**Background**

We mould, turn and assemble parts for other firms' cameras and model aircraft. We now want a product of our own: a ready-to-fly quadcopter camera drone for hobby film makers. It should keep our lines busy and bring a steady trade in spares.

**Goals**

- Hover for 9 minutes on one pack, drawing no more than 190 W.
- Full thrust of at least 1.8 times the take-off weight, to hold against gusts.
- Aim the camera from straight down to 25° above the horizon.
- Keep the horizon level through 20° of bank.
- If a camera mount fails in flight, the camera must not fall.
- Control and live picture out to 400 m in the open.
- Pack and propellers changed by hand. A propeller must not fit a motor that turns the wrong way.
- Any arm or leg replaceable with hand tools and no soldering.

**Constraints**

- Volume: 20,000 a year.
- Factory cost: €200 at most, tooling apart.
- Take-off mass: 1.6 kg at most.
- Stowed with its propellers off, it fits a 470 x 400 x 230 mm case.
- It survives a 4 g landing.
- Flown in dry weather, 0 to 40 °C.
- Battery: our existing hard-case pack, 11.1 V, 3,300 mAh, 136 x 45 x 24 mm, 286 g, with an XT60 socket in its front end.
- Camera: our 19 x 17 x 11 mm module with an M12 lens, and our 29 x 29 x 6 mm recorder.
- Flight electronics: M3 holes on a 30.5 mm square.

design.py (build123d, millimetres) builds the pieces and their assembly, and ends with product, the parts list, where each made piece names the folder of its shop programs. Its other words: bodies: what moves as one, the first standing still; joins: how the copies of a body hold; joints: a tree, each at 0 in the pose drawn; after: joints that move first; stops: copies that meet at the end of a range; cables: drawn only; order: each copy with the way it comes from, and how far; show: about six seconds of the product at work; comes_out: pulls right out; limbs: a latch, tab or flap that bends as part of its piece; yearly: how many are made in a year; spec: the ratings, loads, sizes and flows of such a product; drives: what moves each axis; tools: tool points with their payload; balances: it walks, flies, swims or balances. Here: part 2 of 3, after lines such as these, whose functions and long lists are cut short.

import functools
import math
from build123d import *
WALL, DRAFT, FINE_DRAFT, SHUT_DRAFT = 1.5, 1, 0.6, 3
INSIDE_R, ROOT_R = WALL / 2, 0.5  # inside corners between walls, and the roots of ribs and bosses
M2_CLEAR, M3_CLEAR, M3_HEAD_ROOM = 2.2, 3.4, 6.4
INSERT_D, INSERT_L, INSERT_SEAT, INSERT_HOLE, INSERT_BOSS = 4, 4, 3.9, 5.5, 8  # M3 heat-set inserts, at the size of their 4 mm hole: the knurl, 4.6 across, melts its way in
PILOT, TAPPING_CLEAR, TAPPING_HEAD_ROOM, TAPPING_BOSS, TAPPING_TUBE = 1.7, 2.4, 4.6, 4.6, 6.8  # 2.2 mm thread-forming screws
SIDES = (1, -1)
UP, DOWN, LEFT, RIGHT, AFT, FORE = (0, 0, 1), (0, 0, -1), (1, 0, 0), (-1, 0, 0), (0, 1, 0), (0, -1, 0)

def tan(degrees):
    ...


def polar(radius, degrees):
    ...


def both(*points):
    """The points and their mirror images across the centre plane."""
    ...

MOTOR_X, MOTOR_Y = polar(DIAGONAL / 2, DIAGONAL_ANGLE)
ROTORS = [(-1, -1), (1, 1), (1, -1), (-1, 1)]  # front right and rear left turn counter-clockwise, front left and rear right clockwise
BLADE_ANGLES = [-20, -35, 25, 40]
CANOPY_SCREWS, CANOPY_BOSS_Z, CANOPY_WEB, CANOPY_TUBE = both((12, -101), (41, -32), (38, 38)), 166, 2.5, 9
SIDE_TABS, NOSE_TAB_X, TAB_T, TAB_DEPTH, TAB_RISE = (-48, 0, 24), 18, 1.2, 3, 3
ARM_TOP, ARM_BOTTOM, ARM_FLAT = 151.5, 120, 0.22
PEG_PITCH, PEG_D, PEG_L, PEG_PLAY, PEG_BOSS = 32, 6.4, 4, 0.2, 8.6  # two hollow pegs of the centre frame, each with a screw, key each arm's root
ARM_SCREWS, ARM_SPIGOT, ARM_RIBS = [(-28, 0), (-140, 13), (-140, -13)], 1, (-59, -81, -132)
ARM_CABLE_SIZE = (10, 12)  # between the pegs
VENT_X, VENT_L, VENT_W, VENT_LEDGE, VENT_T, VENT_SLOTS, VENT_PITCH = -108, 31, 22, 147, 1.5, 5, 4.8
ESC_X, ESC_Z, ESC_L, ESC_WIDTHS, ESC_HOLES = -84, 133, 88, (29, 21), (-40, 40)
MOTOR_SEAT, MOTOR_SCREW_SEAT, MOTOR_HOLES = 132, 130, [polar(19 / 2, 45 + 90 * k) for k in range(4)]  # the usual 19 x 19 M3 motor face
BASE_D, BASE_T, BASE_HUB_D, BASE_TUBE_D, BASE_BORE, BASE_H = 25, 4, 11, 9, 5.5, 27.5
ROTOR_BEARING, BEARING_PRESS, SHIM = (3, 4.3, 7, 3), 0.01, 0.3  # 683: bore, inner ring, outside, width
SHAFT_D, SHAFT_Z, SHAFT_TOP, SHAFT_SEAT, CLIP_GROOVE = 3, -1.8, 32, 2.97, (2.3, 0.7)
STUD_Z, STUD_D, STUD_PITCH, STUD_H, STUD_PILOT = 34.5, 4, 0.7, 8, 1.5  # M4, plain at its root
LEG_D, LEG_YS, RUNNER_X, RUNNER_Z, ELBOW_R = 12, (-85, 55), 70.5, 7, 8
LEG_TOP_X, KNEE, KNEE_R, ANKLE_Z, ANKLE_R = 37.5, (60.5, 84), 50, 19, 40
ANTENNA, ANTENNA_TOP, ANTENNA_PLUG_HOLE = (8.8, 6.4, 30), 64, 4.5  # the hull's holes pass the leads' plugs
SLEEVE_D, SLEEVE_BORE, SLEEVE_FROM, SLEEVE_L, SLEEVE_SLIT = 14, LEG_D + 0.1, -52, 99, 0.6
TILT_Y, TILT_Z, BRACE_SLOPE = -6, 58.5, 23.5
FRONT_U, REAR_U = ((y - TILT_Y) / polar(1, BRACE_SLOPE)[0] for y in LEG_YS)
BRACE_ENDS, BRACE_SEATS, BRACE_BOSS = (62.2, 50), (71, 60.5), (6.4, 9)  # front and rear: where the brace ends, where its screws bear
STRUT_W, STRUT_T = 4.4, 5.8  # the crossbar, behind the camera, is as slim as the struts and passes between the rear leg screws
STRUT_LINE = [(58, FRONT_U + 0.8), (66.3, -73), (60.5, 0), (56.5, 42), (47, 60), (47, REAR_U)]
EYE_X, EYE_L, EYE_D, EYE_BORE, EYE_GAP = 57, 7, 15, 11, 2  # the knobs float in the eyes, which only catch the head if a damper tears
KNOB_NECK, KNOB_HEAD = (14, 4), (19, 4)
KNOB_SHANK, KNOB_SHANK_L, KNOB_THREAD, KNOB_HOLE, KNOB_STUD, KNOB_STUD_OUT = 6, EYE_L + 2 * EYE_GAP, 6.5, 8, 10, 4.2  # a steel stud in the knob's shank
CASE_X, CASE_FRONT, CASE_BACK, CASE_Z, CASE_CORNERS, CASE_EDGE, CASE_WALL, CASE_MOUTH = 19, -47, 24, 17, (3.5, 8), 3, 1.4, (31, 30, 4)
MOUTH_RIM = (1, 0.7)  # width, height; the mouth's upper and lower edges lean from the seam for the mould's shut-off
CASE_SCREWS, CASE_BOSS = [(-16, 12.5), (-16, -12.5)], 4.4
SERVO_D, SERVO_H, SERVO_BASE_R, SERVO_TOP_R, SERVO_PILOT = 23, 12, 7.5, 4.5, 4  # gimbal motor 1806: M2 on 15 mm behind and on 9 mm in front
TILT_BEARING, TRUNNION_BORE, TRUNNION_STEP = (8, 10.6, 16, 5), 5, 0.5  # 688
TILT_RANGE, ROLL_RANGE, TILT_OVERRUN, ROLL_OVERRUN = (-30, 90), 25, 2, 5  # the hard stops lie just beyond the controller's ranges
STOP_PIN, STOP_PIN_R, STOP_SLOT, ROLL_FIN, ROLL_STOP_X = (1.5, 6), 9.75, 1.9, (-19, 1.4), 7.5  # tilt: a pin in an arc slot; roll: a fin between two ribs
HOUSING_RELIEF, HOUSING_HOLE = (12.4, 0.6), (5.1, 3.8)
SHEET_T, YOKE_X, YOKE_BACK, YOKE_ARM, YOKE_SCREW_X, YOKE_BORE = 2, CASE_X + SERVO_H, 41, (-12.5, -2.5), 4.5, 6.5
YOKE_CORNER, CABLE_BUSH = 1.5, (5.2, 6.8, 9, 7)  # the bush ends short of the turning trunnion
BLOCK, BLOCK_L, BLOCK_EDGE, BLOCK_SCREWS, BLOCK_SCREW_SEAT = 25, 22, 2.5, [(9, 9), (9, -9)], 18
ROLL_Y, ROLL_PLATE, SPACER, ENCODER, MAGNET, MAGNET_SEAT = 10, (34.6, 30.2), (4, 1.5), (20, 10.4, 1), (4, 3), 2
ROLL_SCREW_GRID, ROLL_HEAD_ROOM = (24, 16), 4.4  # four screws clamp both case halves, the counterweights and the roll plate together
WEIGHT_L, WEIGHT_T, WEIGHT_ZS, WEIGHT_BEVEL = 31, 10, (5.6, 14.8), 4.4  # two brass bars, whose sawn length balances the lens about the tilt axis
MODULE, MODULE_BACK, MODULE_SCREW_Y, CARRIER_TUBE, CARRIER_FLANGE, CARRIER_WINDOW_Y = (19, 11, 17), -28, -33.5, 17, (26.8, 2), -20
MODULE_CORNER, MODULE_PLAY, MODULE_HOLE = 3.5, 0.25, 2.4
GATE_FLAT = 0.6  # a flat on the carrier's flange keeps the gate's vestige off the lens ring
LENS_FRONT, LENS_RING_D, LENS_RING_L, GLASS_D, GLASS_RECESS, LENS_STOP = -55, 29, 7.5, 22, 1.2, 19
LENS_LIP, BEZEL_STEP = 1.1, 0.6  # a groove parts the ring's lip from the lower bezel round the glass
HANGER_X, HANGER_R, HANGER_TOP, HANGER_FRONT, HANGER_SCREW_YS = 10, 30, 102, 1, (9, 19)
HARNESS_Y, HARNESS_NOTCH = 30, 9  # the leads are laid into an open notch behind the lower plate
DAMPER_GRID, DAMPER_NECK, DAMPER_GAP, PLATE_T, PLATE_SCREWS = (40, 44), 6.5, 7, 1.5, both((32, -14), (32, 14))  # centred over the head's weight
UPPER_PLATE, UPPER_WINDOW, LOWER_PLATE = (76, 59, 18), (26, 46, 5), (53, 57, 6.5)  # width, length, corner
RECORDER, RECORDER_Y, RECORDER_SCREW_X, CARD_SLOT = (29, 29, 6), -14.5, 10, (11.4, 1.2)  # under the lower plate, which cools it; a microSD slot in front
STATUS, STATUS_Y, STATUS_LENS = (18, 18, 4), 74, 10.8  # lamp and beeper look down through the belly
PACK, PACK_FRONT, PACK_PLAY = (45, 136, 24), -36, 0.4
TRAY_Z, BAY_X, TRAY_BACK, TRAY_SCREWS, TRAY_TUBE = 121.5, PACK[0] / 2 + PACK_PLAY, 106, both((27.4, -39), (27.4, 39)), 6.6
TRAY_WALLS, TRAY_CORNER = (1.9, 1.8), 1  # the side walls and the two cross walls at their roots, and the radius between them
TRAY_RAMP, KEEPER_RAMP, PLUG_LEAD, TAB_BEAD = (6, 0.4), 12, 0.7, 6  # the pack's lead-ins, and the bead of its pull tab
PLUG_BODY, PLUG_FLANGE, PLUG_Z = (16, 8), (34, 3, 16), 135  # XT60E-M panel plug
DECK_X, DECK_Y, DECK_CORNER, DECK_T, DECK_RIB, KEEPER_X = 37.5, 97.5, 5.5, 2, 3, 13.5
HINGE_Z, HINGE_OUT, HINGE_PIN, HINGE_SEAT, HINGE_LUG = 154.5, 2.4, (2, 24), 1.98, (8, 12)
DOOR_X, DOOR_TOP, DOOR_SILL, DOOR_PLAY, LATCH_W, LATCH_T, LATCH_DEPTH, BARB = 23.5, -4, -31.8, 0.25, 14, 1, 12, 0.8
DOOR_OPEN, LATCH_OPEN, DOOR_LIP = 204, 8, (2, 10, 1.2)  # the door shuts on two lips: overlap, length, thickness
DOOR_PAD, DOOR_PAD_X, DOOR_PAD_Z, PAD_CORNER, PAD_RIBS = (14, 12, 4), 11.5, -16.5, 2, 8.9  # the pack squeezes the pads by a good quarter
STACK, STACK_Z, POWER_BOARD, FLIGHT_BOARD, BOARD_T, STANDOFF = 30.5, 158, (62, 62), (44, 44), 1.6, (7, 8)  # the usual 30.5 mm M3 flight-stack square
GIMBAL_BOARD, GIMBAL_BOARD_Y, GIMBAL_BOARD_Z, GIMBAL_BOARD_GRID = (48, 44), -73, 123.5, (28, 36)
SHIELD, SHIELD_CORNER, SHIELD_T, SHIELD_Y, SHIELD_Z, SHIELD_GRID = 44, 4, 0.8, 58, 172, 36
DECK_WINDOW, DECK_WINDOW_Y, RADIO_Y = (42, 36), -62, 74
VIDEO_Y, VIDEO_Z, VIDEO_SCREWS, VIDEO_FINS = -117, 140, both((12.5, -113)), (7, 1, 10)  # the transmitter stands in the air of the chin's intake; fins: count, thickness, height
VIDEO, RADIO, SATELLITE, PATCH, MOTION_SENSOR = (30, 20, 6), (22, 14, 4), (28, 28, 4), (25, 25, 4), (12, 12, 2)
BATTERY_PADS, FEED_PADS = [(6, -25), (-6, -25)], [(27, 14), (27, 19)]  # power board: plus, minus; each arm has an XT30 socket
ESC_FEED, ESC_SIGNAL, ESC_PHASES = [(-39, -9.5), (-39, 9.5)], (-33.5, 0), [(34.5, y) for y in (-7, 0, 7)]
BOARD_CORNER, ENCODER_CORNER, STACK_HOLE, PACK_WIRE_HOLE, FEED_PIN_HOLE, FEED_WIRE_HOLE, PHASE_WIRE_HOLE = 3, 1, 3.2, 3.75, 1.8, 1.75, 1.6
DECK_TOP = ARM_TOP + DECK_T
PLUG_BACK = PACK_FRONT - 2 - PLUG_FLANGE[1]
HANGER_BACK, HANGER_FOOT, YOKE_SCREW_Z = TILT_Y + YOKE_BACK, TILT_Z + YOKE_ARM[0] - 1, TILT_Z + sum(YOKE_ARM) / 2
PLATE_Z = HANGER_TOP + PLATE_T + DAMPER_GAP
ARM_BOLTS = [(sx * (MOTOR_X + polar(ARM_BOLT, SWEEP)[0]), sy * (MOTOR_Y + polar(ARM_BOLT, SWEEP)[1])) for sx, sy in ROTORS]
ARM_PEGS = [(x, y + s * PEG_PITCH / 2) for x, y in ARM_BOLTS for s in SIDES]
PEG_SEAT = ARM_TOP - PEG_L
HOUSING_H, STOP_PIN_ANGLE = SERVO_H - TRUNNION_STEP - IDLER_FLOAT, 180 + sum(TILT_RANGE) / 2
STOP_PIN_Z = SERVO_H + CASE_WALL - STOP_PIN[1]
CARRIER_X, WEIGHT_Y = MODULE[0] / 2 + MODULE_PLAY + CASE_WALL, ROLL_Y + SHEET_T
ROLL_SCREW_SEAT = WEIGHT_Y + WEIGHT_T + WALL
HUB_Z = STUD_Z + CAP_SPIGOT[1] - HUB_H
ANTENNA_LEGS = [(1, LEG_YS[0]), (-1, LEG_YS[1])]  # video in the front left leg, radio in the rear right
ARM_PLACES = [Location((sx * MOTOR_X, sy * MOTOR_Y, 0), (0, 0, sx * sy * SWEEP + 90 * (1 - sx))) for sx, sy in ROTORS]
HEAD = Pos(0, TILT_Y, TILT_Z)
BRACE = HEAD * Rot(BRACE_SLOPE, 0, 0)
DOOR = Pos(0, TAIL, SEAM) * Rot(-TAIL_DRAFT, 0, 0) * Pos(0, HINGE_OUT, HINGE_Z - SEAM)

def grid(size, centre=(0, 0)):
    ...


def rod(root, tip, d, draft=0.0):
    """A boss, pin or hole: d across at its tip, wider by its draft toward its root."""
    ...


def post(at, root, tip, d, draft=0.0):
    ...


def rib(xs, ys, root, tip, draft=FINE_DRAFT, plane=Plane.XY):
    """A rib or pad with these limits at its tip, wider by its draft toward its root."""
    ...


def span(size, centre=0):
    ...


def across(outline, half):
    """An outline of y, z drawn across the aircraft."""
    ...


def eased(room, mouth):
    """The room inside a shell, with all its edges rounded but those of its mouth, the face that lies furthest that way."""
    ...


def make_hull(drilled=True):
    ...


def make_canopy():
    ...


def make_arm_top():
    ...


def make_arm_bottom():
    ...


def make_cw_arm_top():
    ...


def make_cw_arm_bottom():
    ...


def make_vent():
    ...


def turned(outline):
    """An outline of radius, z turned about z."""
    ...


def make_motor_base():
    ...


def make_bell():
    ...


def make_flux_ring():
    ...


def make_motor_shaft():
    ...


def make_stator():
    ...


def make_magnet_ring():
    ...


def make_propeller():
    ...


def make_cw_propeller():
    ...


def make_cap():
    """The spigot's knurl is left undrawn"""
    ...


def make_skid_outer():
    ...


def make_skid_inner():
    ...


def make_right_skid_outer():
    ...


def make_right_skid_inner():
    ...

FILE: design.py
def make_sleeve():
    with BuildPart() as sleeve:
        with BuildSketch():
            Circle(SLEEVE_D / 2)
            Circle(SLEEVE_BORE / 2, mode=Mode.SUBTRACT)
            Rectangle(SLEEVE_D, SLEEVE_SLIT, align=(Align.MIN, Align.CENTER), mode=Mode.SUBTRACT)
        extrude(amount=SLEEVE_L)
    return sleeve.part


def beam(points, width, thick, bevel):
    """A bar along points of the brace's plane, widest at the mould's parting."""
    points = [Vector(p) for p in points]
    ways = [(b - a).normalized() for a, b in zip(points, points[1:])]
    rings = []
    for p, before, after in zip(points, ways[:1] + ways, ways + ways[-1:]):
        mitre = (before + after).normalized()
        out = Vector(-mitre.Y, mitre.X) / mitre.dot(after)
        section = [(width / 2, 0), (width / 2 - 0.1, thick / 2 - bevel), (width / 2 - bevel, thick / 2)]
        section += [(-y, z) for y, z in section[::-1]]
        rings.append(Wire.make_polygon([p + out * y + Vector(0, 0, z) for y, z in section + [(y, -z) for y, z in section[-2:0:-1]]]))
    return Solid.make_loft(rings, ruled=True)


def rounded_face(corners):
    """Each corner is x, y and its radius."""
    with BuildSketch() as sketch:
        with BuildLine():
            FilletPolyline(*[corner[:2] for corner in corners], radius=[corner[2] for corner in corners], close=True)
        make_face()
    return sketch.sketch


def make_brace():
    d, length = BRACE_BOSS
    with BuildPart() as brace:
        add(beam([(0, REAR_U), (BRACE_ENDS[1] - 1, REAR_U)], STRUT_W, STRUT_T, 1.2))
        add(beam(STRUT_LINE, STRUT_W, STRUT_T, 1.2))
        add(rod((EYE_X, 0, 0), (EYE_X + EYE_L, 0, 0), EYE_D))
        add([rod((end - length, u, 0), (end, u, 0), d + 0.4) for end, u in zip(BRACE_ENDS, (FRONT_U, REAR_U))])
        add([rod((end, u, 0), (end - length + 0.5, u, 0), PILOT, FINE_DRAFT) for end, u in zip(BRACE_ENDS, (FRONT_U, REAR_U))], mode=Mode.SUBTRACT)
        add(rod((EYE_X - 3, 0, 0), (EYE_X + EYE_L + 3, 0, 0), EYE_BORE), mode=Mode.SUBTRACT)
        add([rod((x, 0, 0), (x + way * 3, 0, 0), EYE_D) for x, way in ((EYE_X, -1), (EYE_X + EYE_L, 1))], mode=Mode.SUBTRACT)
        mirror(about=Plane.YZ)
    return brace.part


def make_knob():
    """From its shoulder on the side block outward."""
    (neck_d, neck_l), (head_d, head_l), shank = KNOB_NECK, KNOB_HEAD, KNOB_SHANK_L
    top = shank + neck_l + head_l
    with BuildPart() as knob:
        with BuildSketch(Plane.XZ):
            Polygon((0, KNOB_HOLE + 0.75), (1.25, KNOB_HOLE), (1.25, KNOB_THREAD), (1.5, KNOB_THREAD), (1.5, 0), (KNOB_SHANK / 2 - 0.3, 0), (KNOB_SHANK / 2, 0.3), (KNOB_SHANK / 2, shank), (neck_d / 2, shank), (neck_d / 2, shank + neck_l - 1),
                    (head_d / 2, shank + neck_l + 1), (head_d / 2, top - 0.8), (head_d / 2 - 0.8, top), (0, top), align=None)
        revolve(axis=Axis.Z)
    return knob.part


@functools.cache
def case_body(side, inset):
    with BuildPart() as body:
        with BuildSketch(Plane.YZ) as outline:
            with Locations(((CASE_FRONT + CASE_BACK) / 2, 0)):
                Rectangle(CASE_BACK - CASE_FRONT - 2 * inset, 2 * (CASE_Z - inset))
            for corners, radius in zip(outline.vertices().group_by(Axis.X), CASE_CORNERS):
                fillet([v for v in outline.vertices() if any((Vector(v) - Vector(c)).length < 1e-6 for c in corners)], radius - inset)
        extrude(amount=side * (CASE_X - inset), taper=DRAFT)
        fillet(body.faces().sort_by(Axis.X)[-1 if side > 0 else 0].edges(), CASE_EDGE - inset - 0.2)
    return body.part


def case_mouth(grow=0, back=CASE_FRONT + 4):
    x, z, front = CASE_MOUTH[0] / 2 + grow, CASE_MOUTH[1] / 2 + grow, CASE_FRONT - 2
    with BuildPart() as mouth:
        with BuildSketch(Plane.XZ.offset(-front)) as outline:
            Polygon(*[(s * u, s * v) for s in SIDES for u, v in ((x, x * tan(SHUT_DRAFT) - z), (x, z - x * tan(SHUT_DRAFT)), (0, z))], align=None)
            fillet([v for v in outline.vertices() if abs(v.X) > 1], CASE_MOUTH[2] + grow)
        extrude(amount=front - back)
    return mouth.part


def roll_screw_holes(side):
    return [rod((x, CASE_BACK + 1, z), (x, y, z), d, FINE_DRAFT) for x, z in grid(ROLL_SCREW_GRID) if x * side > 0 for y, d in ((ROLL_SCREW_SEAT, ROLL_HEAD_ROOM), (WEIGHT_Y + WEIGHT_T - 0.2, M2_CLEAR))]


def case_shell(side):
    """One half of the camera case, with its mouth's rim, two ribs that guide the roll plate and two seats for the counterweights."""
    seat_tip, seat_z = ROLL_SCREW_GRID[0] / 2 - 3, ROLL_SCREW_GRID[1] / 2
    seat_y = WEIGHT_Y + WEIGHT_T + (WEIGHT_L / 2 - seat_tip) * tan(FINE_DRAFT)
    with BuildPart() as shell:
        add(case_body(side, 0))
        add(case_mouth(MOUTH_RIM[0], back=CASE_FRONT + CASE_WALL) & rib((CASE_FRONT - MOUTH_RIM[1] + CASE_X * tan(DRAFT), 0), span(2 * CASE_Z), 0, side * CASE_X, DRAFT, Plane.YZ))
        add(case_body(side, CASE_WALL), mode=Mode.SUBTRACT)
        for s in SIDES:
            guide = rib((ROLL_Y - 1.5, ROLL_Y - 0.3), (s * (CASE_Z - 4), s * CASE_Z), side * CASE_X, side * 1, plane=Plane.YZ)
            seat = rib((seat_y, CASE_BACK), span(ROLL_HEAD_ROOM + 1, s * seat_z), side * CASE_X, side * seat_tip, plane=Plane.YZ)
            add([part & case_body(side, CASE_WALL / 2) for part in (guide, seat)])
        add([case_mouth(), *roll_screw_holes(side)], mode=Mode.SUBTRACT)
    return shell.part


def servo_holes(radius, count=4):
    return [polar(radius, 360 * k / count) for k in range(count)]


def make_case_left():
    stop_y, reach = (ROLL_FIN[0] + MODULE_BACK + CASE_WALL) / 2, ROLL_RANGE + ROLL_OVERRUN
    stop_z = polar(CARRIER_X, reach)[1] + polar(ROLL_FIN[1] / 2, reach)[0]
    with BuildPart() as case:
        add(case_shell(1))
        add([joined_boss(at, CASE_BOSS, CASE_X, 0, 0) & case_body(1, CASE_WALL / 2) for at in CASE_SCREWS])
        add([rod((0, *at), (-ARM_SPIGOT, *at), CASE_BOSS - 0.2) for at in CASE_SCREWS])
        add([rib(span(TAB_T, stop_y), (s * stop_z, s * CASE_Z), CASE_X, ROLL_STOP_X, plane=Plane.YZ) & case_body(1, CASE_WALL / 2) for s in SIDES])
        add([rod((-ARM_SPIGOT, *at), (6, *at), PILOT, FINE_DRAFT) for at in CASE_SCREWS], mode=Mode.SUBTRACT)
        add([rod((CASE_X - 3, *at), (CASE_X, *at), d) for at, d in [((0, 0), SERVO_PILOT + 0.1), *[(at, M2_CLEAR) for at in servo_holes(SERVO_TOP_R)]]], mode=Mode.SUBTRACT)
    return case.part


def make_case_right():
    bore, ring, _, width = TILT_BEARING
    seat, shoulder, tip, journal = -ARM_SPIGOT - WALL, -CASE_X - TRUNNION_STEP, HOUSING_H - width - YOKE_X, bore - 0.1
    with BuildPart() as case:
        add(case_shell(-1))
        add([rod((-CASE_X, *at), (0, *at), TAPPING_TUBE - 0.2, FINE_DRAFT) & case_body(-1, CASE_WALL / 2) for at in CASE_SCREWS])
        add([rod((-CASE_X, 0, 0), (shoulder, 0, 0), ring), rod((shoulder, 0, 0), (tip + width / 2, 0, 0), journal), rod((tip + width / 2, 0, 0), (tip, 0, 0), journal - width * tan(3), 3)])
        for at in CASE_SCREWS:
            add([rod((-CASE_X - 1, *at), (seat, *at), TAPPING_HEAD_ROOM - 0.2, FINE_DRAFT), rod((seat - 1, *at), (0, *at), TAPPING_CLEAR), rod((-ARM_SPIGOT, *at), (1, *at), TAPPING_BOSS - 0.2)], mode=Mode.SUBTRACT)
        add(rod((3 - CASE_X, 0, 0), (tip - 1, 0, 0), TRUNNION_BORE, FINE_DRAFT), mode=Mode.SUBTRACT)
        with BuildSketch(Plane.YZ.offset(-CASE_X)):
            with BuildLine(mode=Mode.PRIVATE):
                arc = CenterArc((0, 0), STOP_PIN_R, STOP_PIN_ANGLE - TILT_RANGE[1] - TILT_OVERRUN, TILT_RANGE[1] - TILT_RANGE[0] + 2 * TILT_OVERRUN)
            SlotArc(arc, STOP_SLOT)
        extrude(amount=CASE_WALL, mode=Mode.SUBTRACT)
    return case.part


WEIGHT_SECTION = [(0, WEIGHT_ZS[0]), (WEIGHT_T, WEIGHT_ZS[0]), (WEIGHT_T, WEIGHT_ZS[1] - WEIGHT_BEVEL), (WEIGHT_T - WEIGHT_BEVEL, WEIGHT_ZS[1]), (0, WEIGHT_ZS[1])]


def make_counterweight():
    """From the roll plate's back, on the lens axis."""
    with BuildPart() as weight:
        with BuildSketch(Plane.YZ):
            Polygon(*WEIGHT_SECTION, align=None)
        extrude(amount=WEIGHT_L / 2, both=True)
        add([rod((x, 0, z), (x, WEIGHT_T, z), M2_CLEAR) for x, z in grid(ROLL_SCREW_GRID) if z > 0], mode=Mode.SUBTRACT)
    return weight.part


def rounded_box(size, radius, root, tip, draft, plane):
    """A drafted box of that size at its tip."""
    rings = []
    for z, more in ((root, abs(tip - root) * tan(draft)), (tip, 0)):
        ring = Wire.make_rect(size[0] + 2 * more, size[1] + 2 * more)
        rings.append(plane.offset(z) * ring.fillet_2d(radius + more, ring.vertices()))
    return Solid.make_loft(rings, ruled=True)


def joined_boss(at, d, root, tip, back=6, out=6):
    """A screw's boss along x that runs out into the wall beside it and the one behind it."""
    return Pos(0, at[0] + back / 2, at[1] + math.copysign(out / 2, at[1])) * rounded_box((d + back, d + out), d / 2 - 0.1, root, tip, FINE_DRAFT, Plane.YZ)


def carrier_side_holes(side):
    holes = [rod((side * 9, MODULE_SCREW_Y, 0), (side * 40, MODULE_SCREW_Y, 0), MODULE_HOLE)]
    return holes + [rod((-5, CARRIER_WINDOW_Y, 0), (-40, CARRIER_WINDOW_Y, 0), 5)] * (side < 0)


def carrier_body(inset):
    """The module's box and the tube behind it; inset by the wall it is the room inside."""
    front, face = LENS_FRONT + LENS_RING_L - CARRIER_FLANGE[1], ROLL_Y - SERVO_H
    grow = MODULE_PLAY + CASE_WALL - inset
    box = rounded_box([MODULE[k] + 2 * grow for k in (0, 2)], MODULE_CORNER + grow, -front, -MODULE_BACK - CASE_WALL + inset, FINE_DRAFT, Plane.XZ)
    return box + rod((0, MODULE_BACK - 1, 0), (0, face - inset, 0), CARRIER_TUBE - 0.6 - 2 * inset, FINE_DRAFT)


def make_carrier():
    back, face = LENS_FRONT + LENS_RING_L, ROLL_Y - SERVO_H
    with BuildPart() as carrier:
        add([carrier_body(0), rod((0, back, 0), (0, back - CARRIER_FLANGE[1], 0), CARRIER_FLANGE[0])])
        add(rib(span(CARRIER_FLANGE[0]), (GATE_FLAT - CARRIER_FLANGE[0] / 2, -CARRIER_FLANGE[0]), -back - 1, CARRIER_FLANGE[1] - back + 1, 0, Plane.XZ), mode=Mode.SUBTRACT)
        add(rib((CARRIER_TUBE / 2 - 1, CARRIER_X - 0.1), span(ROLL_FIN[1]), -MODULE_BACK - 0.5, -ROLL_FIN[0], plane=Plane.XZ))
        add(carrier_body(CASE_WALL), mode=Mode.SUBTRACT)
        add([rod((x, face, z), (x, face - 3, z), d) for (x, z), d in [((0, 0), SERVO_PILOT + 0.1), *[(at, M2_CLEAR) for at in servo_holes(SERVO_TOP_R)]]], mode=Mode.SUBTRACT)
        add([hole for side in SIDES for hole in carrier_side_holes(side)], mode=Mode.SUBTRACT)
    return carrier.part


def make_lens_ring():
    """From its back toward the front."""
    (flange, depth), r, glass, ledge = CARRIER_FLANGE, LENS_RING_D / 2, GLASS_D / 2 + 0.1, LENS_RING_L - GLASS_RECESS - 1
    lip, bezel, under = r - LENS_RING_L * tan(DRAFT), LENS_RING_L - BEZEL_STEP, ledge - TAB_T
    with BuildPart() as ring:
        with BuildSketch(Plane.XZ):
            Polygon((flange / 2 + 0.05, 0), (r, 0), (lip, LENS_RING_L - 0.3), (lip - 0.3, LENS_RING_L), (lip - LENS_LIP, LENS_RING_L), (lip - LENS_LIP - 0.05, ledge), (glass + 1.05, ledge), (glass + 1, bezel),
                    (glass + 0.3, bezel), (glass, bezel - 0.3), (glass, ledge), (LENS_STOP / 2, ledge), (LENS_STOP / 2, under), (flange / 2 - 0.6, under), (flange / 2 - 0.55, depth), (flange / 2 + 0.05, depth), align=None)
        revolve(axis=Axis.Z)
    return ring.part


def make_bearing_housing():
    """From the yoke inward."""
    seat, width = TILT_BEARING[2] - BEARING_PRESS, TILT_BEARING[3]
    r, top, (relief, relief_depth), (hole, thread_depth) = SERVO_D / 2, HOUSING_H, HOUSING_RELIEF, HOUSING_HOLE
    with BuildPart() as housing:
        with BuildSketch(Plane.XZ):
            Polygon((YOKE_BORE / 2, 0), (r - 0.8, 0), (r, 0.8), (r, top - 0.3), (r - 0.3, top), (seat / 2 + 0.3, top), (seat / 2, top - 0.3), (seat / 2, top - width), (relief / 2, top - width),
                    (relief / 2, top - width - relief_depth), (YOKE_BORE / 2, top - width - relief_depth), align=None)
        revolve(axis=Axis.Z)
        add([Pos(*at) * turned([(0, 0), (1, 0), (1, thread_depth), (0.8, thread_depth), (0.8, hole - 0.5), (0, hole)]) for at in servo_holes(SERVO_BASE_R)], mode=Mode.SUBTRACT)
        add(Pos(*polar(STOP_PIN_R, STOP_PIN_ANGLE)) * turned([(0, top), (STOP_PIN[0] / 2, top), (STOP_PIN[0] / 2, STOP_PIN_Z), (0, STOP_PIN_Z - 0.45)]), mode=Mode.SUBTRACT)
    return housing.part


def make_yoke():
    low, high = YOKE_ARM
    with BuildPart() as yoke:
        with BuildSketch(Plane.XY.offset(-BLOCK / 2)) as plan:
            with Locations((0, -BLOCK / 2)):
                Rectangle(2 * (YOKE_X + SHEET_T), YOKE_BACK + SHEET_T + BLOCK / 2, align=(Align.CENTER, Align.MIN))
                fillet(plan.vertices().group_by(Axis.Y)[-1], 2 * SHEET_T)
                Rectangle(2 * YOKE_X, YOKE_BACK + BLOCK / 2, align=(Align.CENTER, Align.MIN), mode=Mode.SUBTRACT)
            fillet([v for v in plan.vertices() if abs(v.Y - YOKE_BACK) < 1e-6 and abs(abs(v.X) - YOKE_X) < 1e-6], SHEET_T)
        extrude(amount=BLOCK)
        with BuildSketch(Plane.YZ):
            with BuildLine():
                half, far = BLOCK / 2, YOKE_BACK + 10
                FilletPolyline((far, low), (-half, low), (-half, half), (half, half), (half, high), (far, high), radius=(BLOCK_EDGE, BLOCK_EDGE, BLOCK_EDGE, YOKE_CORNER))
                Line((far, high), (far, low))
            make_face()
            Circle(YOKE_BORE / 2, mode=Mode.SUBTRACT)
            with Locations(*servo_holes(SERVO_BASE_R)):
                Circle(M2_CLEAR / 2, mode=Mode.SUBTRACT)
            with Locations(*BLOCK_SCREWS):
                Circle(1, mode=Mode.SUBTRACT)
        extrude(amount=40, both=True, mode=Mode.INTERSECT)
        add([rod((s * YOKE_SCREW_X, YOKE_BACK - 1, (low + high) / 2), (s * YOKE_SCREW_X, YOKE_BACK + 3, (low + high) / 2), TAPPING_CLEAR) for s in SIDES], mode=Mode.SUBTRACT)
    return yoke.part


@functools.cache
def block_body(inset):
    with BuildPart() as body:
        with BuildSketch(Plane.YZ):
            RectangleRounded(BLOCK - 2 * inset, BLOCK - 2 * inset, BLOCK_EDGE + 0.5 - inset)
        extrude(amount=BLOCK_L - inset, taper=DRAFT)
        fillet(body.faces().sort_by(Axis.X)[-1].edges(), BLOCK_EDGE - inset)
    return body.part


def block_notch():
    return rib((BLOCK / 2 - 3, BLOCK / 2 + 1), span(5), -1, 7, 3, Plane.YZ)


def make_side_block():
    """From the yoke outward."""
    with BuildPart() as block:
        add(block_body(0))
        add(block_body(CASE_WALL), mode=Mode.SUBTRACT)
        for at in BLOCK_SCREWS:
            add([joined_boss(at, d, BLOCK_L, x) & block_body(CASE_WALL / 2) for x, d in ((0, 4.4), (BLOCK_SCREW_SEAT - WALL, 6.2))])
            add([rod((BLOCK_L, *at), (BLOCK_SCREW_SEAT, *at), 4, FINE_DRAFT), rod((0, *at), (BLOCK_L, *at), M2_CLEAR, FINE_DRAFT)], mode=Mode.SUBTRACT)
        add(rod((BLOCK_L - 1, 0, 0), (BLOCK_L - INSERT_HOLE - CASE_WALL, 0, 0), INSERT_BOSS - 0.5, DRAFT))
        add([rod((BLOCK_L, 0, 0), (BLOCK_L - INSERT_HOLE, 0, 0), INSERT_SEAT, FINE_DRAFT), block_notch()], mode=Mode.SUBTRACT)
    return block.part


# The notch in the right edge passes the roll encoder's lead
ROLL_OUTLINE = [(x * ROLL_PLATE[0] / 2, y * ROLL_PLATE[1] / 2, 2.5) for x, y in ((-1, -1), (1, -1), (1, 1), (-1, 1))] + [(depth - ROLL_PLATE[0] / 2, y, 1.5) for depth, y in ((0, 4.5), (4.5, 4.5), (4.5, -4.5), (0, -4.5))]


def make_roll_plate():
    with BuildPart() as plate:
        with BuildSketch():
            add(rounded_face(ROLL_OUTLINE))
            Circle(YOKE_BORE / 2, mode=Mode.SUBTRACT)
            with Locations(*servo_holes(SERVO_BASE_R, 2)):
                Circle(M2_CLEAR / 2, mode=Mode.SUBTRACT)
            with Locations(*grid(ROLL_SCREW_GRID)):
                Circle(1, mode=Mode.SUBTRACT)
        extrude(amount=SHEET_T)
    return plate.part


@functools.cache
def hanger_body(inset):
    """A channel that is open to the rear; its hollow front clears the tilting camera."""
    r, top, foot = HANGER_R + inset, HANGER_TOP - inset, HANGER_FOOT + inset
    arc = [(TILT_Y + y, TILT_Z + z) for y, z in (polar(r, a) for a in (math.degrees(math.asin((foot - TILT_Z) / r)), 25, 68))]
    with BuildPart() as body:
        with BuildSketch(Plane.YZ):
            with BuildLine():
                ThreePointArc(*arc)
                Polyline(arc[2], (HANGER_FRONT + inset, top - inset / 3), (HANGER_BACK, top), (HANGER_BACK, foot - 0.3), arc[0])
            make_face()
        extrude(amount=HANGER_X, both=True)
        add(rib(span(2 * (HANGER_X - inset) - 80 * tan(DRAFT)), (0, 200), -HANGER_BACK, 40 - HANGER_BACK, DRAFT, Plane.XZ), mode=Mode.INTERSECT)
    return body.part


def hanger_top_holes():
    return [*[post((0, y), HANGER_TOP + 1, HANGER_TOP - 5.6, PILOT, FINE_DRAFT) for y in HANGER_SCREW_YS], rib(span(HARNESS_NOTCH), (HARNESS_Y, HANGER_BACK), HANGER_TOP + 3, HANGER_TOP - 3, 0)]


def make_hanger():
    with BuildPart() as hanger:
        add(hanger_body(0))
        add(eased(hanger_body(WALL), AFT), mode=Mode.SUBTRACT)
        add(rib(span(TAPPING_BOSS - 0.2), (HANGER_TOP - 6.8, HANGER_TOP), 0, -HANGER_SCREW_YS[1] - 3.5, FINE_DRAFT, Plane.XZ) & hanger_body(WALL / 2))
        fillet(hanger.edges(Select.NEW), ROOT_R)
        for s in SIDES:
            x = s * YOKE_SCREW_X
            add(rod((x, HANGER_BACK - 14, YOKE_SCREW_Z), (x, HANGER_BACK, YOKE_SCREW_Z), TAPPING_BOSS - 0.2, FINE_DRAFT) & hanger_body(WALL / 2))
            fillet(hanger.edges(Select.NEW), ROOT_R)
            add(rod((x, HANGER_BACK, YOKE_SCREW_Z), (x, HANGER_BACK - 7, YOKE_SCREW_Z), PILOT, FINE_DRAFT), mode=Mode.SUBTRACT)
        add(rib(span(HARNESS_NOTCH + 4), (LOWER_PLATE[1] / 2 + 0.2, HARNESS_Y), HANGER_TOP - 0.5, HANGER_TOP + PLATE_T + 0.8, 0))
        add(hanger_top_holes(), mode=Mode.SUBTRACT)
    return hanger.part


def make_upper_plate():
    with BuildPart() as plate:
        with BuildSketch():
            RectangleRounded(*UPPER_PLATE)
            RectangleRounded(*UPPER_WINDOW, mode=Mode.SUBTRACT)
            for points, d in ((grid(DAMPER_GRID), DAMPER_NECK), (PLATE_SCREWS, M3_CLEAR)):
                with Locations(*points):
                    Circle(d / 2, mode=Mode.SUBTRACT)
        extrude(amount=PLATE_T)
    return plate.part


RECORDER_SCREWS = both((RECORDER_SCREW_X, RECORDER_Y))
LOWER_HOLES = [(grid(DAMPER_GRID), DAMPER_NECK), ([(0, y) for y in HANGER_SCREW_YS], TAPPING_CLEAR), (RECORDER_SCREWS, M2_CLEAR), (both((17, 7)), 12)]


def make_lower_plate():
    with BuildPart() as plate:
        with BuildSketch():
            RectangleRounded(*LOWER_PLATE)
            for points, d in LOWER_HOLES:
                with Locations(*points):
                    Circle(d / 2, mode=Mode.SUBTRACT)
        extrude(amount=PLATE_T)
    return plate.part


def make_shield():
    with BuildPart() as shield:
        with BuildSketch():
            RectangleRounded(SHIELD, SHIELD, SHIELD_CORNER)
            with Locations(*grid((SHIELD_GRID, SHIELD_GRID))):
                Circle(TAPPING_CLEAR / 2, mode=Mode.SUBTRACT)
        extrude(amount=SHIELD_T)
    return shield.part


def make_tray():
    """The bay takes a 136 x 45 x 24 pack; the slot at its front takes the flange of an XT60E-M plug, and keeps square corners for it."""
    (side, cross), floor, front, t = TRAY_WALLS, TRAY_Z + WALL, PLUG_BACK - 3.5, 1.3
    plug_foot = PLUG_Z - PLUG_FLANGE[2] / 2
    with BuildPart() as tray:
        with BuildSketch(Plane.XY.offset(TRAY_Z)) as walls:
            with Locations((BAY_X, front - 1)):
                Rectangle(side, TRAY_BACK - front + 2, align=Align.MIN)
            for gap, y in ((0.2, PACK_FRONT), (2.7, PLUG_BACK)):
                with Locations((BAY_X, y - 0.05)):
                    Rectangle(BAY_X - PLUG_BODY[0] / 2 - gap, cross, align=Align.MAX)
            fillet(walls.vertices().filter_by(lambda v: abs(v.X - BAY_X) < 0.1 and front < v.Y < 0), TRAY_CORNER)
            mirror(about=Plane.YZ)
        extrude(amount=ARM_TOP - TRAY_Z, taper=FINE_DRAFT)
        with BuildSketch(Plane.XY.offset(TRAY_Z)):
            with Locations((0, front)):
                Rectangle(2 * BAY_X + side, TRAY_BACK - front, align=(Align.CENTER, Align.MIN))
        extrude(amount=WALL)
        fillet(tray.edges(Select.NEW).filter_by_position(Axis.Z, floor - 0.1, floor + 0.1), INSIDE_R)
        add(rib(span(100), (front + 0.4, TRAY_BACK - 0.4), TRAY_Z - 1, ARM_TOP + 1), mode=Mode.INTERSECT)
        add(rib(span(2 * BAY_X - 3), (front, 0), ARM_TOP + 1, ARM_TOP - 6), mode=Mode.SUBTRACT)
        for s in SIDES:
            add(rib(span(t, s * (PLUG_FLANGE[0] / 2 + 1)), (PLUG_BACK - 1, PACK_FRONT - 0.6), TRAY_Z, ARM_TOP - 6))
            add(rib(span(t, s * PLUG_BODY[0] * 0.8), (PLUG_BACK - 1, PACK_FRONT - 0.6), TRAY_Z, plug_foot))
        add(across([(TRAY_BACK - TRAY_RAMP[0], floor), (TRAY_BACK + TRAY_RAMP[0], floor - 2 * TRAY_RAMP[1]), (TRAY_BACK + TRAY_RAMP[0], floor)], BAY_X - 1), mode=Mode.SUBTRACT)
        add([post(at, TRAY_Z, ARM_TOP, TRAY_TUBE, FINE_DRAFT) for at in TRAY_SCREWS])
        fillet(tray.edges(Select.NEW).filter_by(lambda edge: edge.length > TRAY_TUBE), INSIDE_R)
        add([post(at, root, (TRAY_Z + ARM_TOP) / 2, M3_CLEAR, FINE_DRAFT) for at in TRAY_SCREWS for root in (TRAY_Z, ARM_TOP)], mode=Mode.SUBTRACT)
        with BuildSketch(Plane.XY.offset(TRAY_Z)):
            with Locations((0, PACK_FRONT + PACK[1] / 2)), GridLocations(0, 42, 1, 3):
                RectangleRounded(18, 30, 5)
        extrude(amount=WALL, mode=Mode.SUBTRACT)
    return tray.part

def make_centre_frame():
    """Ties the arms' roots together and carries the boards. Two ramped ribs beneath lead the pack in and hold it down; the gimbal board is reached through its window."""
    shield_posts, stack = grid((SHIELD_GRID, SHIELD_GRID), (0, SHIELD_Y)), grid((STACK, STACK))
    keeper, end = TRAY_Z + WALL + PACK[2] + PACK_PLAY, DECK_Y - 1
    with BuildPart() as frame:
        with BuildSketch(Plane.XY.offset(ARM_TOP)):
            RectangleRounded(2 * DECK_X, 2 * DECK_Y, DECK_CORNER)
            with Locations(*CANOPY_SCREWS):
                Circle(CANOPY_TUBE / 2 + 1, mode=Mode.SUBTRACT)
            with Locations(*[(sx * DECK_X, y) for (sx, _), (_, y) in zip(ROTORS, ARM_BOLTS)]):
                RectangleRounded(2 * ARM_CABLE_SIZE[0], ARM_CABLE_SIZE[1], 3, mode=Mode.SUBTRACT)
            with Locations((0, DECK_WINDOW_Y)):
                RectangleRounded(*DECK_WINDOW, 4, mode=Mode.SUBTRACT)
            Circle(11, mode=Mode.SUBTRACT)
            with Locations(*TRAY_SCREWS):
                Circle(M3_CLEAR / 2, mode=Mode.SUBTRACT)
        extrude(amount=DECK_T)
        add([rib(span(1.2, s * 23), span(2 * DECK_Y - 8), DECK_TOP, DECK_TOP + DECK_RIB) for s in SIDES])
        add([rib(span(46), span(1.2, y), DECK_TOP, DECK_TOP + DECK_RIB) for y in (5 - DECK_Y, -36, 35, DECK_Y - 5)])
        add([rib(span(1.2, s * KEEPER_X), (PACK_FRONT + 3, end), ARM_TOP, keeper) for s in SIDES])
        add(across([(end - KEEPER_RAMP, keeper), (end, ARM_TOP), (DECK_Y, ARM_TOP), (DECK_Y, keeper)], BAY_X), mode=Mode.SUBTRACT)
        add([post(at, ARM_TOP, PEG_SEAT, PEG_D, DRAFT) for at in ARM_PEGS])
        add([post(at, DECK_TOP, PEG_SEAT, M3_CLEAR, FINE_DRAFT) for at in ARM_PEGS], mode=Mode.SUBTRACT)
        add([post(at, DECK_TOP, STACK_Z, INSERT_BOSS - 0.5, DRAFT) for at in stack])
        add([post(at, DECK_TOP, STACK_Z, 3, DRAFT) for at in grid([v - 5 for v in POWER_BOARD])])
        add([post(at, DECK_TOP, SHIELD_Z, TAPPING_BOSS + 0.6, DRAFT) for at in shield_posts])
        add([rib(span(1.2, s * 12), (PLUG_BACK + 0.3, PLUG_BACK + PLUG_FLANGE[1] - 0.3), ARM_TOP, PLUG_Z + PLUG_FLANGE[2] / 2 + 0.1) for s in SIDES])
        add([post(at, STACK_Z, STACK_Z - INSERT_HOLE, INSERT_SEAT, FINE_DRAFT) for at in stack], mode=Mode.SUBTRACT)
        add([cut for at in shield_posts for cut in (post(at, SHIELD_Z, SHIELD_Z - 7, PILOT, FINE_DRAFT), post(at, ARM_TOP, SHIELD_Z - 8.5, 2.8, DRAFT))], mode=Mode.SUBTRACT)
    return frame.part


LATCH_ROOT, LATCH_CATCH = (-HINGE_OUT - LATCH_DEPTH + 1.5, DOOR_SILL + 5.4), -HINGE_OUT - WALL - 0.45


def latch_outline():
    """The U-spring in y, z: in from the panel, round, and out again with its barb and finger tab."""
    face, back, sill, t, catch = -HINGE_OUT, -HINGE_OUT - LATCH_DEPTH, DOOR_SILL + DOOR_PLAY, LATCH_T, LATCH_CATCH
    return [(face, sill + 7.2), (back + 0.8, sill + 6.8), (back, sill + 6), (back, sill + 3.9), (back + 0.8, sill + 3.1), (catch - 3.6, sill + 1), (catch - 0.3, DOOR_SILL - BARB), (catch, DOOR_SILL - BARB), (catch, sill), (face + 3, sill + 0.1),
            (face + 3, sill + t + 0.1), (catch, sill + t + 0.2), (back + t + 0.4, sill + t + 3), (back + t, sill + t + 3.4), (back + t, sill + 5.4), (back + t + 0.4, sill + 5.8), (face, sill + 6.2)]


def make_door(drilled=True):
    """About its hinge pin."""
    face, x, top, sill = -HINGE_OUT, DOOR_X - DOOR_PLAY, DOOR_TOP - DOOR_PLAY, DOOR_SILL + DOOR_PLAY
    knuckle = HINGE_LUG[0] - 0.45
    with BuildPart() as door:
        with BuildSketch(Plane.XZ.offset(-face)):
            Polygon((-x, sill), (x, sill), (x, top), (-x, top), align=None)
            with Locations((0, sill)):
                Rectangle(LATCH_W + 2, 2 * 6.6, mode=Mode.SUBTRACT)
        extrude(amount=WALL)
        add([rib((s * (x - WALL), s * (DOOR_X + DOOR_LIP[0])), (sill + 1, sill + 1 + DOOR_LIP[1]), -face, -face - DOOR_LIP[2], 5, Plane.XZ) for s in SIDES])
        add([rib(span(TAB_T, s * (x - 2.2)), (sill + 4, top - 3), WALL - face, WALL + 2.5 - face, plane=Plane.XZ) for s in SIDES])
        add([rib(span(TAB_T, s * DOOR_PAD_X + 5.5 * k), span(DOOR_PAD[1], DOOR_PAD_Z), WALL - face, WALL + PAD_RIBS - face, plane=Plane.XZ) for s in SIDES for k in (-1, 0, 1)])
        add(across(latch_outline(), LATCH_W / 2) & rib(span(LATCH_W - 0.4), (sill - 3, sill + 10), -face - 3, LATCH_DEPTH + 1 - face, DRAFT, Plane.XZ))
        add([rod((-knuckle, 0, 0), (knuckle, 0, 0), 2 * HINGE_OUT - 0.5), across([(face - 0.5, top - 5), (face + 1, top - 5), (0.3, top + 1), (0.3, 0), (face + 0.4, 0), (face + 0.4, top), (face - 0.5, top)], knuckle)])
        if drilled:
            add(rod((-knuckle, 0, 0), (knuckle, 0, 0), HINGE_PIN[0] + 0.2), mode=Mode.SUBTRACT)
    return door.part


def slab(size, radius, *holes):
    """A pad, a bare board or the case of a bought module, standing on z = 0; holes are points and a diameter."""
    with BuildPart() as part:
        with BuildSketch():
            RectangleRounded(size[0], size[1], radius)
            for points, d in holes:
                with Locations(*points):
                    Circle(d / 2, mode=Mode.SUBTRACT)
        extrude(amount=size[2])
    return part.part


def make_door_pad():
    return slab(DOOR_PAD, PAD_CORNER)


def make_power_board():
    return slab((*POWER_BOARD, BOARD_T), BOARD_CORNER, (grid((STACK, STACK)), STACK_HOLE), (BATTERY_PADS, PACK_WIRE_HOLE), ([at for x, y in FEED_PADS for at in grid((2 * x, 2 * y))], FEED_PIN_HOLE))


def make_flight_board():
    return slab((*FLIGHT_BOARD, BOARD_T), BOARD_CORNER, (grid((STACK, STACK)), STACK_HOLE))


def make_gimbal_board():
    return slab((*GIMBAL_BOARD, BOARD_T), BOARD_CORNER, (grid(GIMBAL_BOARD_GRID), TAPPING_CLEAR))


def make_encoder_board():
    return slab(ENCODER, ENCODER_CORNER, (servo_holes(SERVO_BASE_R, 2), M2_CLEAR))


ESC_OUTLINE = [(s * ESC_L / 2, t * ESC_WIDTHS[s > 0] / 2) for s, t in ((-1, -1), (1, -1), (1, 1), (-1, 1))]


def make_speed_controller():
    with BuildPart() as board:
        with BuildSketch():
            Polygon(*ESC_OUTLINE, align=None)
            for points, d in (([(x, 0) for x in ESC_HOLES], TAPPING_CLEAR), (ESC_FEED, FEED_WIRE_HOLE), (ESC_PHASES, PHASE_WIRE_HOLE)):
                with Locations(*points):
                    Circle(d / 2, mode=Mode.SUBTRACT)
        extrude(amount=BOARD_T)
    return board.part


def plug_nose(*rows):
    """The XT60 outline, whose two cut corners let it mate one way round only. Rows: y, play."""
    rings = []
    for y, play in rows:
        x, z, key = PLUG_BODY[0] / 2 + play, PLUG_BODY[1] / 2 + play, 2.6
        rings.append(Wire.make_polygon([(u, y, v) for u, v in ((x, -z), (x, z), (key - x, z), (-x, z - key), (-x, key - z), (key - x, -z))]))
    return Solid.make_loft(rings, ruled=True)


def make_pack():
    """A hard case with a beaded pull tab and the on/off button behind, and the socket in front."""
    width, length, height = PACK
    tab, bead_y = (height / 2 - 2, height - 2), length + 10 - TAB_BEAD / 3
    with BuildPart() as pack:
        with Locations((0, length / 2, height / 2)):
            Box(*PACK)
        fillet(pack.edges().filter_by(Axis.Y), 3)
        chamfer(pack.faces().sort_by(Axis.Y)[0].edges(), 1)
        add([rib(span(2), (length, bead_y), *tab, 0), post((0, bead_y), *tab, TAB_BEAD)])
        add(rod((14, length, 4.5), (14, length + 0.6, 4.5), 6))
        add(Pos(0, 0, PLUG_Z - TRAY_Z - WALL) * plug_nose((0, 0.1 + PLUG_LEAD), (PLUG_LEAD, 0.1), (8.2, 0.1)), mode=Mode.SUBTRACT)
    return pack.part


def make_plug():
    tip = PLUG_FLANGE[1] + WALL + 8
    with BuildPart() as plug:
        add([rib(span(PLUG_FLANGE[0]), (0, PLUG_FLANGE[1]), *span(PLUG_FLANGE[2]), 0), plug_nose((0, 0), (tip - PLUG_LEAD, 0), (tip, -PLUG_LEAD))])
        add([rod((s * 3.6, 0, 0), (s * 3.6, -4, 0), 4.4) for s in SIDES])
    return plug.part


def make_video_transmitter():
    """A finned case between two ears."""
    (width, length, height), (count, thick, rise) = VIDEO, VIDEO_FINS
    with BuildPart() as transmitter:
        add([slab((width, length, BOARD_T), 1.5, ([(x, y - VIDEO_Y) for x, y in VIDEO_SCREWS], TAPPING_CLEAR)), rib(span(length), span(length), 0, height, 0)])
        with Locations((0, 0, height + rise / 2)), GridLocations((length - thick) / (count - 1), 0, count, 1):
            Box(thick, length, rise)
    return transmitter.part


def make_recorder():
    with BuildPart() as recorder:
        add(slab(RECORDER, 2))
        add([post(at, RECORDER[2], RECORDER[2] - 4, 2) for at in both((RECORDER_SCREW_X, 0))], mode=Mode.SUBTRACT)
        add(rib(span(CARD_SLOT[0]), (-RECORDER[1], -2), *span(CARD_SLOT[1], 2), 0), mode=Mode.SUBTRACT)
    return recorder.part


def make_status_lamp():
    """The beeper sounds through the middle of the lens."""
    with BuildPart() as lamp:
        add([slab(STATUS, 2), turned([(1, 0), (STATUS_LENS / 2, 0), (STATUS_LENS / 2, -WALL), (STATUS_LENS / 2 - 1.5, -WALL - 1), (1, -WALL - 1)])])
    return lamp.part


def make_antenna():
    d, flats, length = ANTENNA
    with BuildPart() as antenna:
        with BuildSketch():
            Circle(d / 2)
            Rectangle(flats, d, mode=Mode.INTERSECT)
        extrude(amount=length)
    return antenna.part


def make_satellite_module():
    with BuildPart() as module:
        add([slab(SATELLITE, 1), Pos(0, 0, SATELLITE[2]) * slab(PATCH, 3)])
    return module.part


def make_camera_module():
    """An M12 x 0.5 lens on a 19 x 17 sensor case, with an M2 hole in each side."""
    with BuildPart() as module:
        add(rounded_box(MODULE[::2], MODULE_CORNER, -MODULE_BACK, MODULE[1] - MODULE_BACK, 0, Plane.XZ))
        add([rod((0, MODULE_BACK, 0), (0, MODULE_BACK - 16, 0), 12), rod((0, MODULE_BACK - 16, 0), (0, MODULE_BACK - 20.5, 0), 14)])
        add([rod((s * MODULE[0] / 2, MODULE_SCREW_Y, 0), (s * 6, MODULE_SCREW_Y, 0), 2) for s in SIDES], mode=Mode.SUBTRACT)
    return module.part


def make_damper():
    half, neck = DAMPER_GAP / 2, DAMPER_NECK / 2
    with BuildPart() as damper:
        with BuildSketch(Plane.XZ):
            with BuildLine():
                ThreePointArc((4.6, half), (6, 0), (4.6, -half))
                ThreePointArc((1.8, half), (4.6, 0), (1.8, -half))
                for s in SIDES:
                    Polyline(*[(r, s * z) for r, z in ((4.6, half), (neck, half), (neck, half + PLATE_T), (4.6, half + PLATE_T), (4.6, half + PLATE_T + 1), (4, half + PLATE_T + 2), (1.8, half + PLATE_T + 2), (1.8, half))])
            make_face()
        revolve(axis=Axis.Z)
    return damper.part


def make_standoff():
    d, height = STANDOFF
    with BuildPart() as standoff:
        add(turned([(0, -6), (1.5, -6), (1.5, 0), (d / 2, 0), (d / 2, height), (1.5, height), (1.5, height - 5), (0, height - 5)]))
    return standoff.part


def make_cable_bush():
    bore, d, flange, length = CABLE_BUSH
    with BuildPart() as bush:
        add(turned([(bore / 2, -1), (flange / 2, -1), (flange / 2, 0), (d / 2, 0), (d / 2, length), (bore / 2, length)]))
    return bush.part


def make_insert():
    with BuildPart() as insert:
        add(turned([(1.5, 0), (INSERT_D / 2, 0), (INSERT_D / 2, -INSERT_L), (1.5, -INSERT_L)]))
    return insert.part


def make_stud():
    with BuildPart() as stud:
        add(turned([(0, 0), (1.5, 0), (1.5, 0.4 - KNOB_STUD), (1.1, -KNOB_STUD), (0, -KNOB_STUD)]))
        with BuildSketch():
            RegularPolygon(0.75, 6, major_radius=False)
        extrude(amount=-2, mode=Mode.SUBTRACT)
    return stud.part


def make_clip():
    with BuildPart() as clip:
        with BuildSketch():
            Circle(3)
            Circle(CLIP_GROOVE[0] / 2, mode=Mode.SUBTRACT)
            Polygon((0, 0), (0.6, -0.98), (3, -1.6), (3, 1.6), (0.6, 0.98), align=None, mode=Mode.SUBTRACT)
        extrude(amount=0.6)
    return clip.part


@functools.cache
def screw(d, length, head, height, pointed=False):
    tip = [(0, -length), (0.1 * d, -length), (d / 2, 0.8 * d - length)] if pointed else [(0, -length), (0.38 * d, -length), (d / 2, 0.12 * d - length)]
    with BuildPart() as part:
        add(turned([*tip, (d / 2, 0), (head / 2, 0), (head / 2, 0.4 * height), (0.32 * head, height), (0, height)]))
        with BuildSketch(Plane.XY.offset(height)):
            RegularPolygon(0.38 * d, 6)
        extrude(amount=-0.6 * height, mode=Mode.SUBTRACT)
    return part.part


def make_servo_stator():
    with BuildPart() as stator:
        add(turned([(2.5, 0), (SERVO_D / 2, 0), (SERVO_D / 2, 4), (5, 4), (5, 4.8), (8.8, 4.8), (8.8, 8.8), (2.02, 8.8), (2.02, 2.5), (2.5, 2.5)]))
        add([post(at, 0, 4, 2) for at in servo_holes(SERVO_BASE_R)], mode=Mode.SUBTRACT)
    return stator.part


def make_servo_rotor():
    with BuildPart() as rotor:
        add(turned([(0, MAGNET_SEAT), (2, MAGNET_SEAT), (2, 8.8), (3, 8.8), (3, 9.1), (9.1, 9.1), (9.1, 4.4), (SERVO_D / 2, 4.4), (SERVO_D / 2, SERVO_H - 0.5), (SERVO_D / 2 - 0.5, SERVO_H), (SERVO_PILOT / 2, SERVO_H), (SERVO_PILOT / 2, SERVO_H + 1), (0, SERVO_H + 1)]))
        add([post(at, 9.1, SERVO_H, 2) for at in servo_holes(SERVO_TOP_R)], mode=Mode.SUBTRACT)
    return rotor.part


def tube(bore, d, length):
    with BuildPart() as part:
        with BuildSketch():
            Circle(d / 2)
            if bore:
                Circle(bore / 2, mode=Mode.SUBTRACT)
        extrude(amount=length)
    return part.part


def facing(at, way, x_dir=None):
    """The place whose z points that way."""
    return Plane(at, x_dir=x_dir, z_dir=way).location


MOTORS = [place * Pos(0, 0, MOTOR_SEAT) for place in ARM_PLACES]
BELLS = [Location((sx * MOTOR_X, sy * MOTOR_Y, MOTOR_SEAT), (0, 0, a)) for (sx, sy), a in zip(ROTORS, BLADE_ANGLES)]
ESCS = [place * Pos(ESC_X, 0, ESC_Z) for place in ARM_PLACES]
SERVOS = [HEAD * facing((YOKE_X, 0, 0), RIGHT, AFT), HEAD * facing((0, ROLL_Y, 0), FORE, LEFT)]  # tilt, roll
ENCODERS = [place * Pos(0, 0, -SHEET_T - SPACER[1] - ENCODER[2]) * Rot(0, 0, turn) for place, turn in zip(SERVOS, (180, 0))]  # each socket faces its lead
IDLER = HEAD * facing((-YOKE_X, 0, 0), LEFT, AFT)
BLOCKS = [HEAD * Rot(0, a, 0) * Pos(YOKE_X + SHEET_T, 0, 0) for a in (0, 180)]
LENS = HEAD * facing((0, LENS_FRONT + LENS_RING_L, 0), FORE)
SHIN = (RUNNER_X - KNEE[0]) / (KNEE[1] - ANKLE_Z)
ANTENNAS = [facing((s * (KNEE[0] + SHIN * (KNEE[1] - ANTENNA_TOP)), y, ANTENNA_TOP), (s * SHIN, 0, -1), AFT) for s, y in ANTENNA_LEGS]
POWER_TOP = STACK_Z + BOARD_T
FLIGHT_Z = POWER_TOP + STANDOFF[1]
SENSOR_AT = (0, MODULE_BACK - 7.5, MODULE[2] / 2 + MODULE_PLAY + CASE_WALL + 0.15)

if __name__ == "__main__":
    vent, base, stator, magnets, bell, ring, shaft, clip, cap = make_vent(), make_motor_base(), make_stator(), make_magnet_ring(), make_bell(), make_flux_ring(), make_motor_shaft(), make_clip(), make_cap()
    cw_top, cw_bottom, cw_propeller, esc, sleeve = make_cw_arm_top(), make_cw_arm_bottom(), make_cw_propeller(), make_speed_controller(), make_sleeve()
    knob, block, encoder, servo_stator, servo_rotor, damper, standoff = make_knob(), make_side_block(), make_encoder_board(), make_servo_stator(), make_servo_rotor(), make_damper(), make_standoff()
    weight, antenna, magnet, spacer, shim = make_counterweight(), make_antenna(), tube(0, *MAGNET), tube(M2_CLEAR, *SPACER), tube(SHAFT_D + 0.05, ROTOR_BEARING[1], SHIM)
    inner, outer = tube(*ROTOR_BEARING[:2], ROTOR_BEARING[3]), tube(ROTOR_BEARING[1] + 0.4, *ROTOR_BEARING[2:])
    insert, stud, pad = make_insert(), make_stud(), make_door_pad()
    m3x6, m3x8, m3x10, m3x35 = *[screw(3, length, 5.7, 1.65) for length in (6, 8, 10)], screw(3, 35, 5.5, 3)
    m2x4, m2x5, m2x8, m2x14, m2x20 = *[screw(2, length, 4, 1.6) for length in (4, 5, 8, 14)], screw(2, 20, 3.8, 2)
    short, long = screw(2.2, 6.5, 4.2, 1.8, True), screw(2.2, 16, 4.2, 1.8, True)
    under, bearing_zs = Rot(180, 0, 0), (0, BASE_H - ROTOR_BEARING[3])
    tilt_bearing = IDLER * Pos(0, 0, HOUSING_H - TILT_BEARING[3])
    assembly = Compound(children=[
        make_hull(),  # Hull-1
        make_canopy(),  # Canopy-1
        make_tray(),  # Battery tray-1
        make_centre_frame(),  # Centre frame-1
        DOOR * make_door(),  # Door-1
        *[DOOR * facing((s * DOOR_PAD_X, -HINGE_OUT - WALL - PAD_RIBS, DOOR_PAD_Z), FORE, LEFT) * pad for s in SIDES],  # Door pad
        DOOR * facing((-HINGE_PIN[1] / 2, 0, 0), LEFT) * tube(0, *HINGE_PIN),  # Hinge pin-1
        Pos(0, PACK_FRONT, TRAY_Z + WALL) * make_pack(),  # Battery-1
        Pos(0, PLUG_BACK, PLUG_Z) * make_plug(),  # Battery plug-1
        *[p * make_arm_top() for p in ARM_PLACES[:2]],  # CCW arm top
        *[p * make_arm_bottom() for p in ARM_PLACES[:2]],  # CCW arm bottom
        *[p * cw_top for p in ARM_PLACES[2:]],  # CW arm top
        *[p * cw_bottom for p in ARM_PLACES[2:]],  # CW arm bottom
        *[p * Pos(VENT_X, 0, VENT_LEDGE) * vent for p in ARM_PLACES],  # Vent
        *[p * esc for p in ESCS],  # Speed controller
        *[p * base for p in MOTORS],  # Motor base
        *[p * stator for p in MOTORS],  # Stator
        *[p * Pos(0, 0, z) * outer for p in MOTORS for z in bearing_zs],  # Motor bearing outer
        *[p * Pos(0, 0, z) * inner for p in BELLS for z in bearing_zs],  # Motor bearing inner
        *[p * magnets for p in BELLS],  # Magnet ring
        *[p * ring for p in BELLS],  # Flux ring
        *[p * bell for p in BELLS[:2]],  # CCW bell
        *[p * bell for p in BELLS[2:]],  # CW bell
        *[p * shaft for p in BELLS],  # Motor shaft
        *[p * Pos(0, 0, -SHIM) * shim for p in BELLS],  # Shim
        *[Pos(p.position) * Pos(0, 0, -SHIM - 0.6) * clip for p in BELLS],  # Clip
        *[p * Pos(0, 0, HUB_Z) * make_propeller() for p in BELLS[:2]],  # CCW propeller
        *[p * Pos(0, 0, HUB_Z) * cw_propeller for p in BELLS[2:]],  # CW propeller
        *[p * Pos(0, 0, STUD_Z) * cap for p in BELLS[:2]],  # CCW cap
        *[p * Pos(0, 0, STUD_Z) * cap for p in BELLS[2:]],  # CW cap
        make_skid_outer(),  # Left skid outer-1
        make_skid_inner(),  # Left skid inner-1
        make_right_skid_outer(),  # Right skid outer-1
        make_right_skid_inner(),  # Right skid inner-1
        *[facing((s * RUNNER_X, SLEEVE_FROM, RUNNER_Z), AFT, (-s, 0, 0)) * sleeve for s in SIDES],  # Sleeve
        *[p * antenna for p in ANTENNAS],  # Antenna
        BRACE * make_brace(),  # Brace-1
        *[p * facing((BLOCK_L, 0, 0), LEFT) * knob for p in BLOCKS],  # Knob
        *[p * facing((BLOCK_L - KNOB_STUD_OUT, 0, 0), RIGHT) * stud for p in BLOCKS],  # Knob stud
        Pos(0, 0, PLATE_Z) * make_upper_plate(),  # Upper damper plate-1
        Pos(0, 0, HANGER_TOP) * make_lower_plate(),  # Lower damper plate-1
        *[Pos(*at, PLATE_Z - DAMPER_GAP / 2) * damper for at in grid(DAMPER_GRID)],  # Damper
        Pos(0, RECORDER_Y, HANGER_TOP - RECORDER[2]) * make_recorder(),  # Recorder-1
        make_hanger(),  # Hanger-1
        HEAD * make_yoke(),  # Yoke-1
        *[p * block for p in BLOCKS],  # Side block
        *[p * servo_stator for p in SERVOS],  # Gimbal stator
        *[p * servo_rotor for p in SERVOS],  # Gimbal rotor
        *[p * Pos(0, 0, MAGNET_SEAT - MAGNET[1]) * magnet for p in SERVOS],  # Encoder magnet
        *[p * encoder for p in ENCODERS],  # Encoder board
        *[p * Pos(*at, ENCODER[2]) * spacer for p in ENCODERS for at in servo_holes(SERVO_BASE_R, 2)],  # Spacer
        IDLER * make_bearing_housing(),  # Bearing housing-1
        IDLER * Pos(*polar(STOP_PIN_R, STOP_PIN_ANGLE), STOP_PIN_Z) * tube(0, *STOP_PIN),  # Stop pin-1
        IDLER * Pos(0, 0, -SHEET_T) * make_cable_bush(),  # Cable bush-1
        tilt_bearing * tube(TILT_BEARING[1] + 0.4, *TILT_BEARING[2:]),  # Tilt bearing outer-1
        tilt_bearing * tube(*TILT_BEARING[:2], TILT_BEARING[3]),  # Tilt bearing inner-1
        HEAD * make_case_left(),  # Left camera case-1
        HEAD * make_case_right(),  # Right camera case-1
        SERVOS[1] * Pos(0, 0, -SHEET_T) * make_roll_plate(),  # Roll plate-1
        *[HEAD * Rot(0, a, 0) * Pos(0, WEIGHT_Y, 0) * weight for a in (0, 180)],  # Counterweight
        HEAD * make_carrier(),  # Camera carrier-1
        HEAD * make_camera_module(),  # Camera module-1
        HEAD * Pos(SENSOR_AT) * slab(MOTION_SENSOR, 1),  # Motion sensor-1
        LENS * make_lens_ring(),  # Lens ring-1
        LENS * Pos(0, 0, LENS_RING_L - GLASS_RECESS - 1) * tube(0, GLASS_D, 1),  # Cover glass-1
        Pos(0, 0, STACK_Z) * make_power_board(),  # Power board-1
        *[Pos(*at, POWER_TOP) * standoff for at in grid((STACK, STACK))],  # Rubber standoff
        Pos(0, 0, FLIGHT_Z) * make_flight_board(),  # Flight board-1
